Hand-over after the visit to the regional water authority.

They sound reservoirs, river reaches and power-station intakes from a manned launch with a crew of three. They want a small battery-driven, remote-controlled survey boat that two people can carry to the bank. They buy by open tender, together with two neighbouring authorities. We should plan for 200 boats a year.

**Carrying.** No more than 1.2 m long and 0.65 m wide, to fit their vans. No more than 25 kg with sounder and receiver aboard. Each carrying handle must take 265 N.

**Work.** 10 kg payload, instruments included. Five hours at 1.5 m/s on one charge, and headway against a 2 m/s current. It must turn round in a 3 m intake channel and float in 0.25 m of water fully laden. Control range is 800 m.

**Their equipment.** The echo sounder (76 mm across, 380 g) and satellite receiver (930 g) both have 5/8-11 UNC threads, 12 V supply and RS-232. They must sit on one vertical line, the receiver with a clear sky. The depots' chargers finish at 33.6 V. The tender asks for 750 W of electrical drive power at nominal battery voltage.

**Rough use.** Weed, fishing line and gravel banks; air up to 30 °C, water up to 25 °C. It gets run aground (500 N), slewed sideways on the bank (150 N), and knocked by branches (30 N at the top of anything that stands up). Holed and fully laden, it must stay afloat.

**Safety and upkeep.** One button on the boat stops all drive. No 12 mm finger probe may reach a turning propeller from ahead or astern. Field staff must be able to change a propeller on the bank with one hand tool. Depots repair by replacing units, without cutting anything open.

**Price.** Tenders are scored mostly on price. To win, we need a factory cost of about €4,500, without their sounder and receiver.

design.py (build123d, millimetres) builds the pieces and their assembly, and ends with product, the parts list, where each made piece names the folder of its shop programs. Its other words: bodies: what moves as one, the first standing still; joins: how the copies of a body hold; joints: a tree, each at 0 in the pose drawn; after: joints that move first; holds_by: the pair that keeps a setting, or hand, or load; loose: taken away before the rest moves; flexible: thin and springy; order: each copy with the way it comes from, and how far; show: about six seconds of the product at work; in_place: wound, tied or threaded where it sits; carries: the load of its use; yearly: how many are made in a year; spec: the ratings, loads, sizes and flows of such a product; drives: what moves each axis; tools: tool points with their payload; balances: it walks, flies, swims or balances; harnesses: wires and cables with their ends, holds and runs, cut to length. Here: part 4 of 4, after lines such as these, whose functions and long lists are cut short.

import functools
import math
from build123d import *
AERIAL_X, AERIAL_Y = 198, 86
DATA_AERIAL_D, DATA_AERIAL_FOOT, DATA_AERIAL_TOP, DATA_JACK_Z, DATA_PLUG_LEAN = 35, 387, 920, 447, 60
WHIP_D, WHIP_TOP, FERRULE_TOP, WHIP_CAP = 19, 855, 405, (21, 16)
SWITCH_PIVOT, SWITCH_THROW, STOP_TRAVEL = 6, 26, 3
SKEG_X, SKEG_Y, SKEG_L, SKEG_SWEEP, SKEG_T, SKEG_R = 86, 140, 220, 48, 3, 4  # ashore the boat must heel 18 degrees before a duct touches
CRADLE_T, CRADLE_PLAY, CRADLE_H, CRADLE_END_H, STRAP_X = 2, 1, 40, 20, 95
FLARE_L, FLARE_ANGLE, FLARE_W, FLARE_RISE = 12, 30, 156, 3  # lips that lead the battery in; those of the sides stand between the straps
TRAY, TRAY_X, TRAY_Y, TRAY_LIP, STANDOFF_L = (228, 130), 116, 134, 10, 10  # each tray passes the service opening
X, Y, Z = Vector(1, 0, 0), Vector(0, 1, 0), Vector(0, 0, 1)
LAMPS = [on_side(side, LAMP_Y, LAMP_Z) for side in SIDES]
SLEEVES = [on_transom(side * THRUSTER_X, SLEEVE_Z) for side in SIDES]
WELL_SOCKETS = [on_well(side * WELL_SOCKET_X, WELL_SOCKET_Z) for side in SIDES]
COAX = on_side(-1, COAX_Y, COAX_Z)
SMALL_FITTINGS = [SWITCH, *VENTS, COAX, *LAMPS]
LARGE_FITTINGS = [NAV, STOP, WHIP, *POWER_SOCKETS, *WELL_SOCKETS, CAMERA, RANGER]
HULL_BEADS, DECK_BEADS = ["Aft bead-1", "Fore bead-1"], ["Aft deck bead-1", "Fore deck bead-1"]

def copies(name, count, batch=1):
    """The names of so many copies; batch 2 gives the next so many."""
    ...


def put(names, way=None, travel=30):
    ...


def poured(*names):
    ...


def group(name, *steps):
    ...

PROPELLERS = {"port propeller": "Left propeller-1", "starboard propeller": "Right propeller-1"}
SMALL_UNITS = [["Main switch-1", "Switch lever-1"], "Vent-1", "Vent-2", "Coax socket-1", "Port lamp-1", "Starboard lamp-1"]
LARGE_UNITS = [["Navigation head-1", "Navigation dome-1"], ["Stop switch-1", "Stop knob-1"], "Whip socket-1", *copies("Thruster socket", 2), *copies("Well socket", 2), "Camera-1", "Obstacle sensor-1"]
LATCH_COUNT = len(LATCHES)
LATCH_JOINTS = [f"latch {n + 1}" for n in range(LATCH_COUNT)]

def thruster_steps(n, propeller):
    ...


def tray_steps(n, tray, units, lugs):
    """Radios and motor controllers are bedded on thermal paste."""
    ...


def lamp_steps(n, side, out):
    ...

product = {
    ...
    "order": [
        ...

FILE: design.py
        group("deck", put("Deck-1"), put("@pool flange", -Z), put("@nut frame", -Z, 110), put("@bracket backing", -Z, 110), put(["Strike frame-1", "Whip backing-1"], -Z, 110),
              put("@handle backing 1", -Z, 110), put("@handle backing 2", -Z, 110), put(copies("Handle spacer", 4), Z, 70),
              put("@handle 1", Z, 70), put("@handle 2", Z, 70), put(copies("Handle screw", 4), Z, 90),
              *[step for units, places, nuts in ((SMALL_UNITS, SMALL_FITTINGS, "Small panel nut"), (LARGE_UNITS, LARGE_FITTINGS, "Large panel nut"))
                for n, (unit, place) in enumerate(zip(units, places), 1) for step in (put(unit, place.z_dir, 40), put(f"{nuts}-{n}", -place.z_dir))],
              *[step for n, (side, place) in enumerate(zip(("Port", "Starboard"), LAMPS), 1) for step in lamp_steps(n, side, place.z_dir)],
              put("Aerial bracket-1", Z), put(copies("Bracket seal", 4), Z), put(copies("Bracket screw", 4), Z),
              put("Hatch gasket-1", Z), put(["Black stern plate-1", "Purple stern plate-1"], -Y)),
        poured(*DECK_BEADS),  # laid with the adhesive of the lap, after a dry fit; the deck goes down on them wet
        put("@deck", Z, 130), {"put": ["Rub rail-1"], "in_place": "wound"},  # the pool tube pilots the deck
        tray_steps(1, "Electronics tray-1", ["Control board-1", "Control radio-1", "Data radio-1", "Motor controller-1"], slice(0, 6)),
        tray_steps(2, "Power tray-1", ["Power board-1", "Motor controller-2"], slice(6, 8)),
        {"put": ["@tray 2"], "path": [Z * 5, X * -TRAY_X, Z * 140]}, {"put": ["@tray 1"], "path": [Z * 48, X * TRAY_X, Z * 100]}, put(copies("Tray screw", 8), Z, 140),
        *[step for n, propeller in enumerate(PROPELLERS.values(), 1) for step in thruster_steps(n, propeller)],
        put(copies("Cable sleeve", 2), SLEEVES[0].z_dir), put(copies("Thruster plug", 2), Z),
        put("Data aerial-1", Z, 60), put("Bracket bolt-1", -Y), put("Bracket nut-1", Y, 15), put(["Whip ferrule-1", "Whip aerial-1"], Z),
        put("Coax plug-1", COAX.z_dir), put("Coax plug-2", Y),
        group("payload", put("Payload plate-1"), put("Pole clamp-1", Z), put(copies("Clamp screw", 2), Z, 40), put("Pole-1", Z, 180), put("Clamp bolt-1", X, 50), put("Clamp nut-1", -X),
              put("Pole stud-1", -Z), put("Pole stud-2", Z), put("Echo sounder-1", -Z)),
        put("@payload", Z, 320), put(copies("Thumb screw", 4), Z), put("Survey receiver-1", Z),
        {"put": copies("Well plug", 2), "path": [WELL_SOCKETS[0].z_dir * 15, Z * 90, Y * 650]},
        {"put": ["Battery-1"], "path": [Z * (CRADLE_H + FLARE_L), Y * 47, Z * 220]}, {"put": copies("Strap", 2), "in_place": "wound"},
        put("Service gasket-1", Z), put(copies("Lid spacer", 8), Z), put("Service lid-1", Z), put(copies("Lid seal", 8), Z), put(copies("Lid screw", 8), Z),
        group("hatch", put("Hatch lid-1"), *[put([f"Latch body-{n}", f"Latch knob-{n}"], Z) for n in range(1, LATCH_COUNT + 1)],
              *[put(copies(piece, LATCH_COUNT), -Z) for piece in ("Latch nut", "Latch cam", "Cam screw")]),
        put("@hatch", Z, 60),
    ],
    "show": [
        {"move": {"port propeller": -900, "starboard propeller": 900}, "seconds": 1.6, "steady": True},
        {"move": {"port propeller": -1440, "starboard propeller": 360}, "seconds": 1.1, "steady": True},
        {"move": {"port propeller": -2340, "starboard propeller": 1260}, "seconds": 1.6, "steady": True},
        {"move": {"port propeller": -2160, "starboard propeller": 1080}, "seconds": 0.6},
        {"move": {"stop": STOP_TRAVEL, "main switch": SWITCH_THROW}, "seconds": 0.4},
        {"move": dict.fromkeys(LATCH_JOINTS, 90), "seconds": 0.5},
        {"move": {"hatch": 60}, "seconds": 0.7},
    ],
    "carries": [{"on": ["Payload plate-1"], "newtons": 100}],
    "spec": {"size": [550, 1050, None], "grams": 19300, "volts": 33.6, "watts": 750,
             "loads": [{"on": "Handle bar-1", "newtons": 265, "way": Z}, {"on": "Duct-2", "newtons": 60, "way": Y},  # lifted fully laden; full thrust
                       *[{"on": "Skeg-2", "newtons": newtons, "way": way, "at": [SKEG_X, SKEG_Y, 0]} for newtons, way in ((150, X), (500, -Y))],  # slewed on a bank; run aground
                       *[{"on": name, "newtons": 30, "way": X, "at": [side * AERIAL_X, AERIAL_Y, top]}  # a knock
                         for name, side, top in (("Data aerial-1", -1, DATA_AERIAL_TOP), ("Whip aerial-1", 1, WHIP_TOP))]]},
}
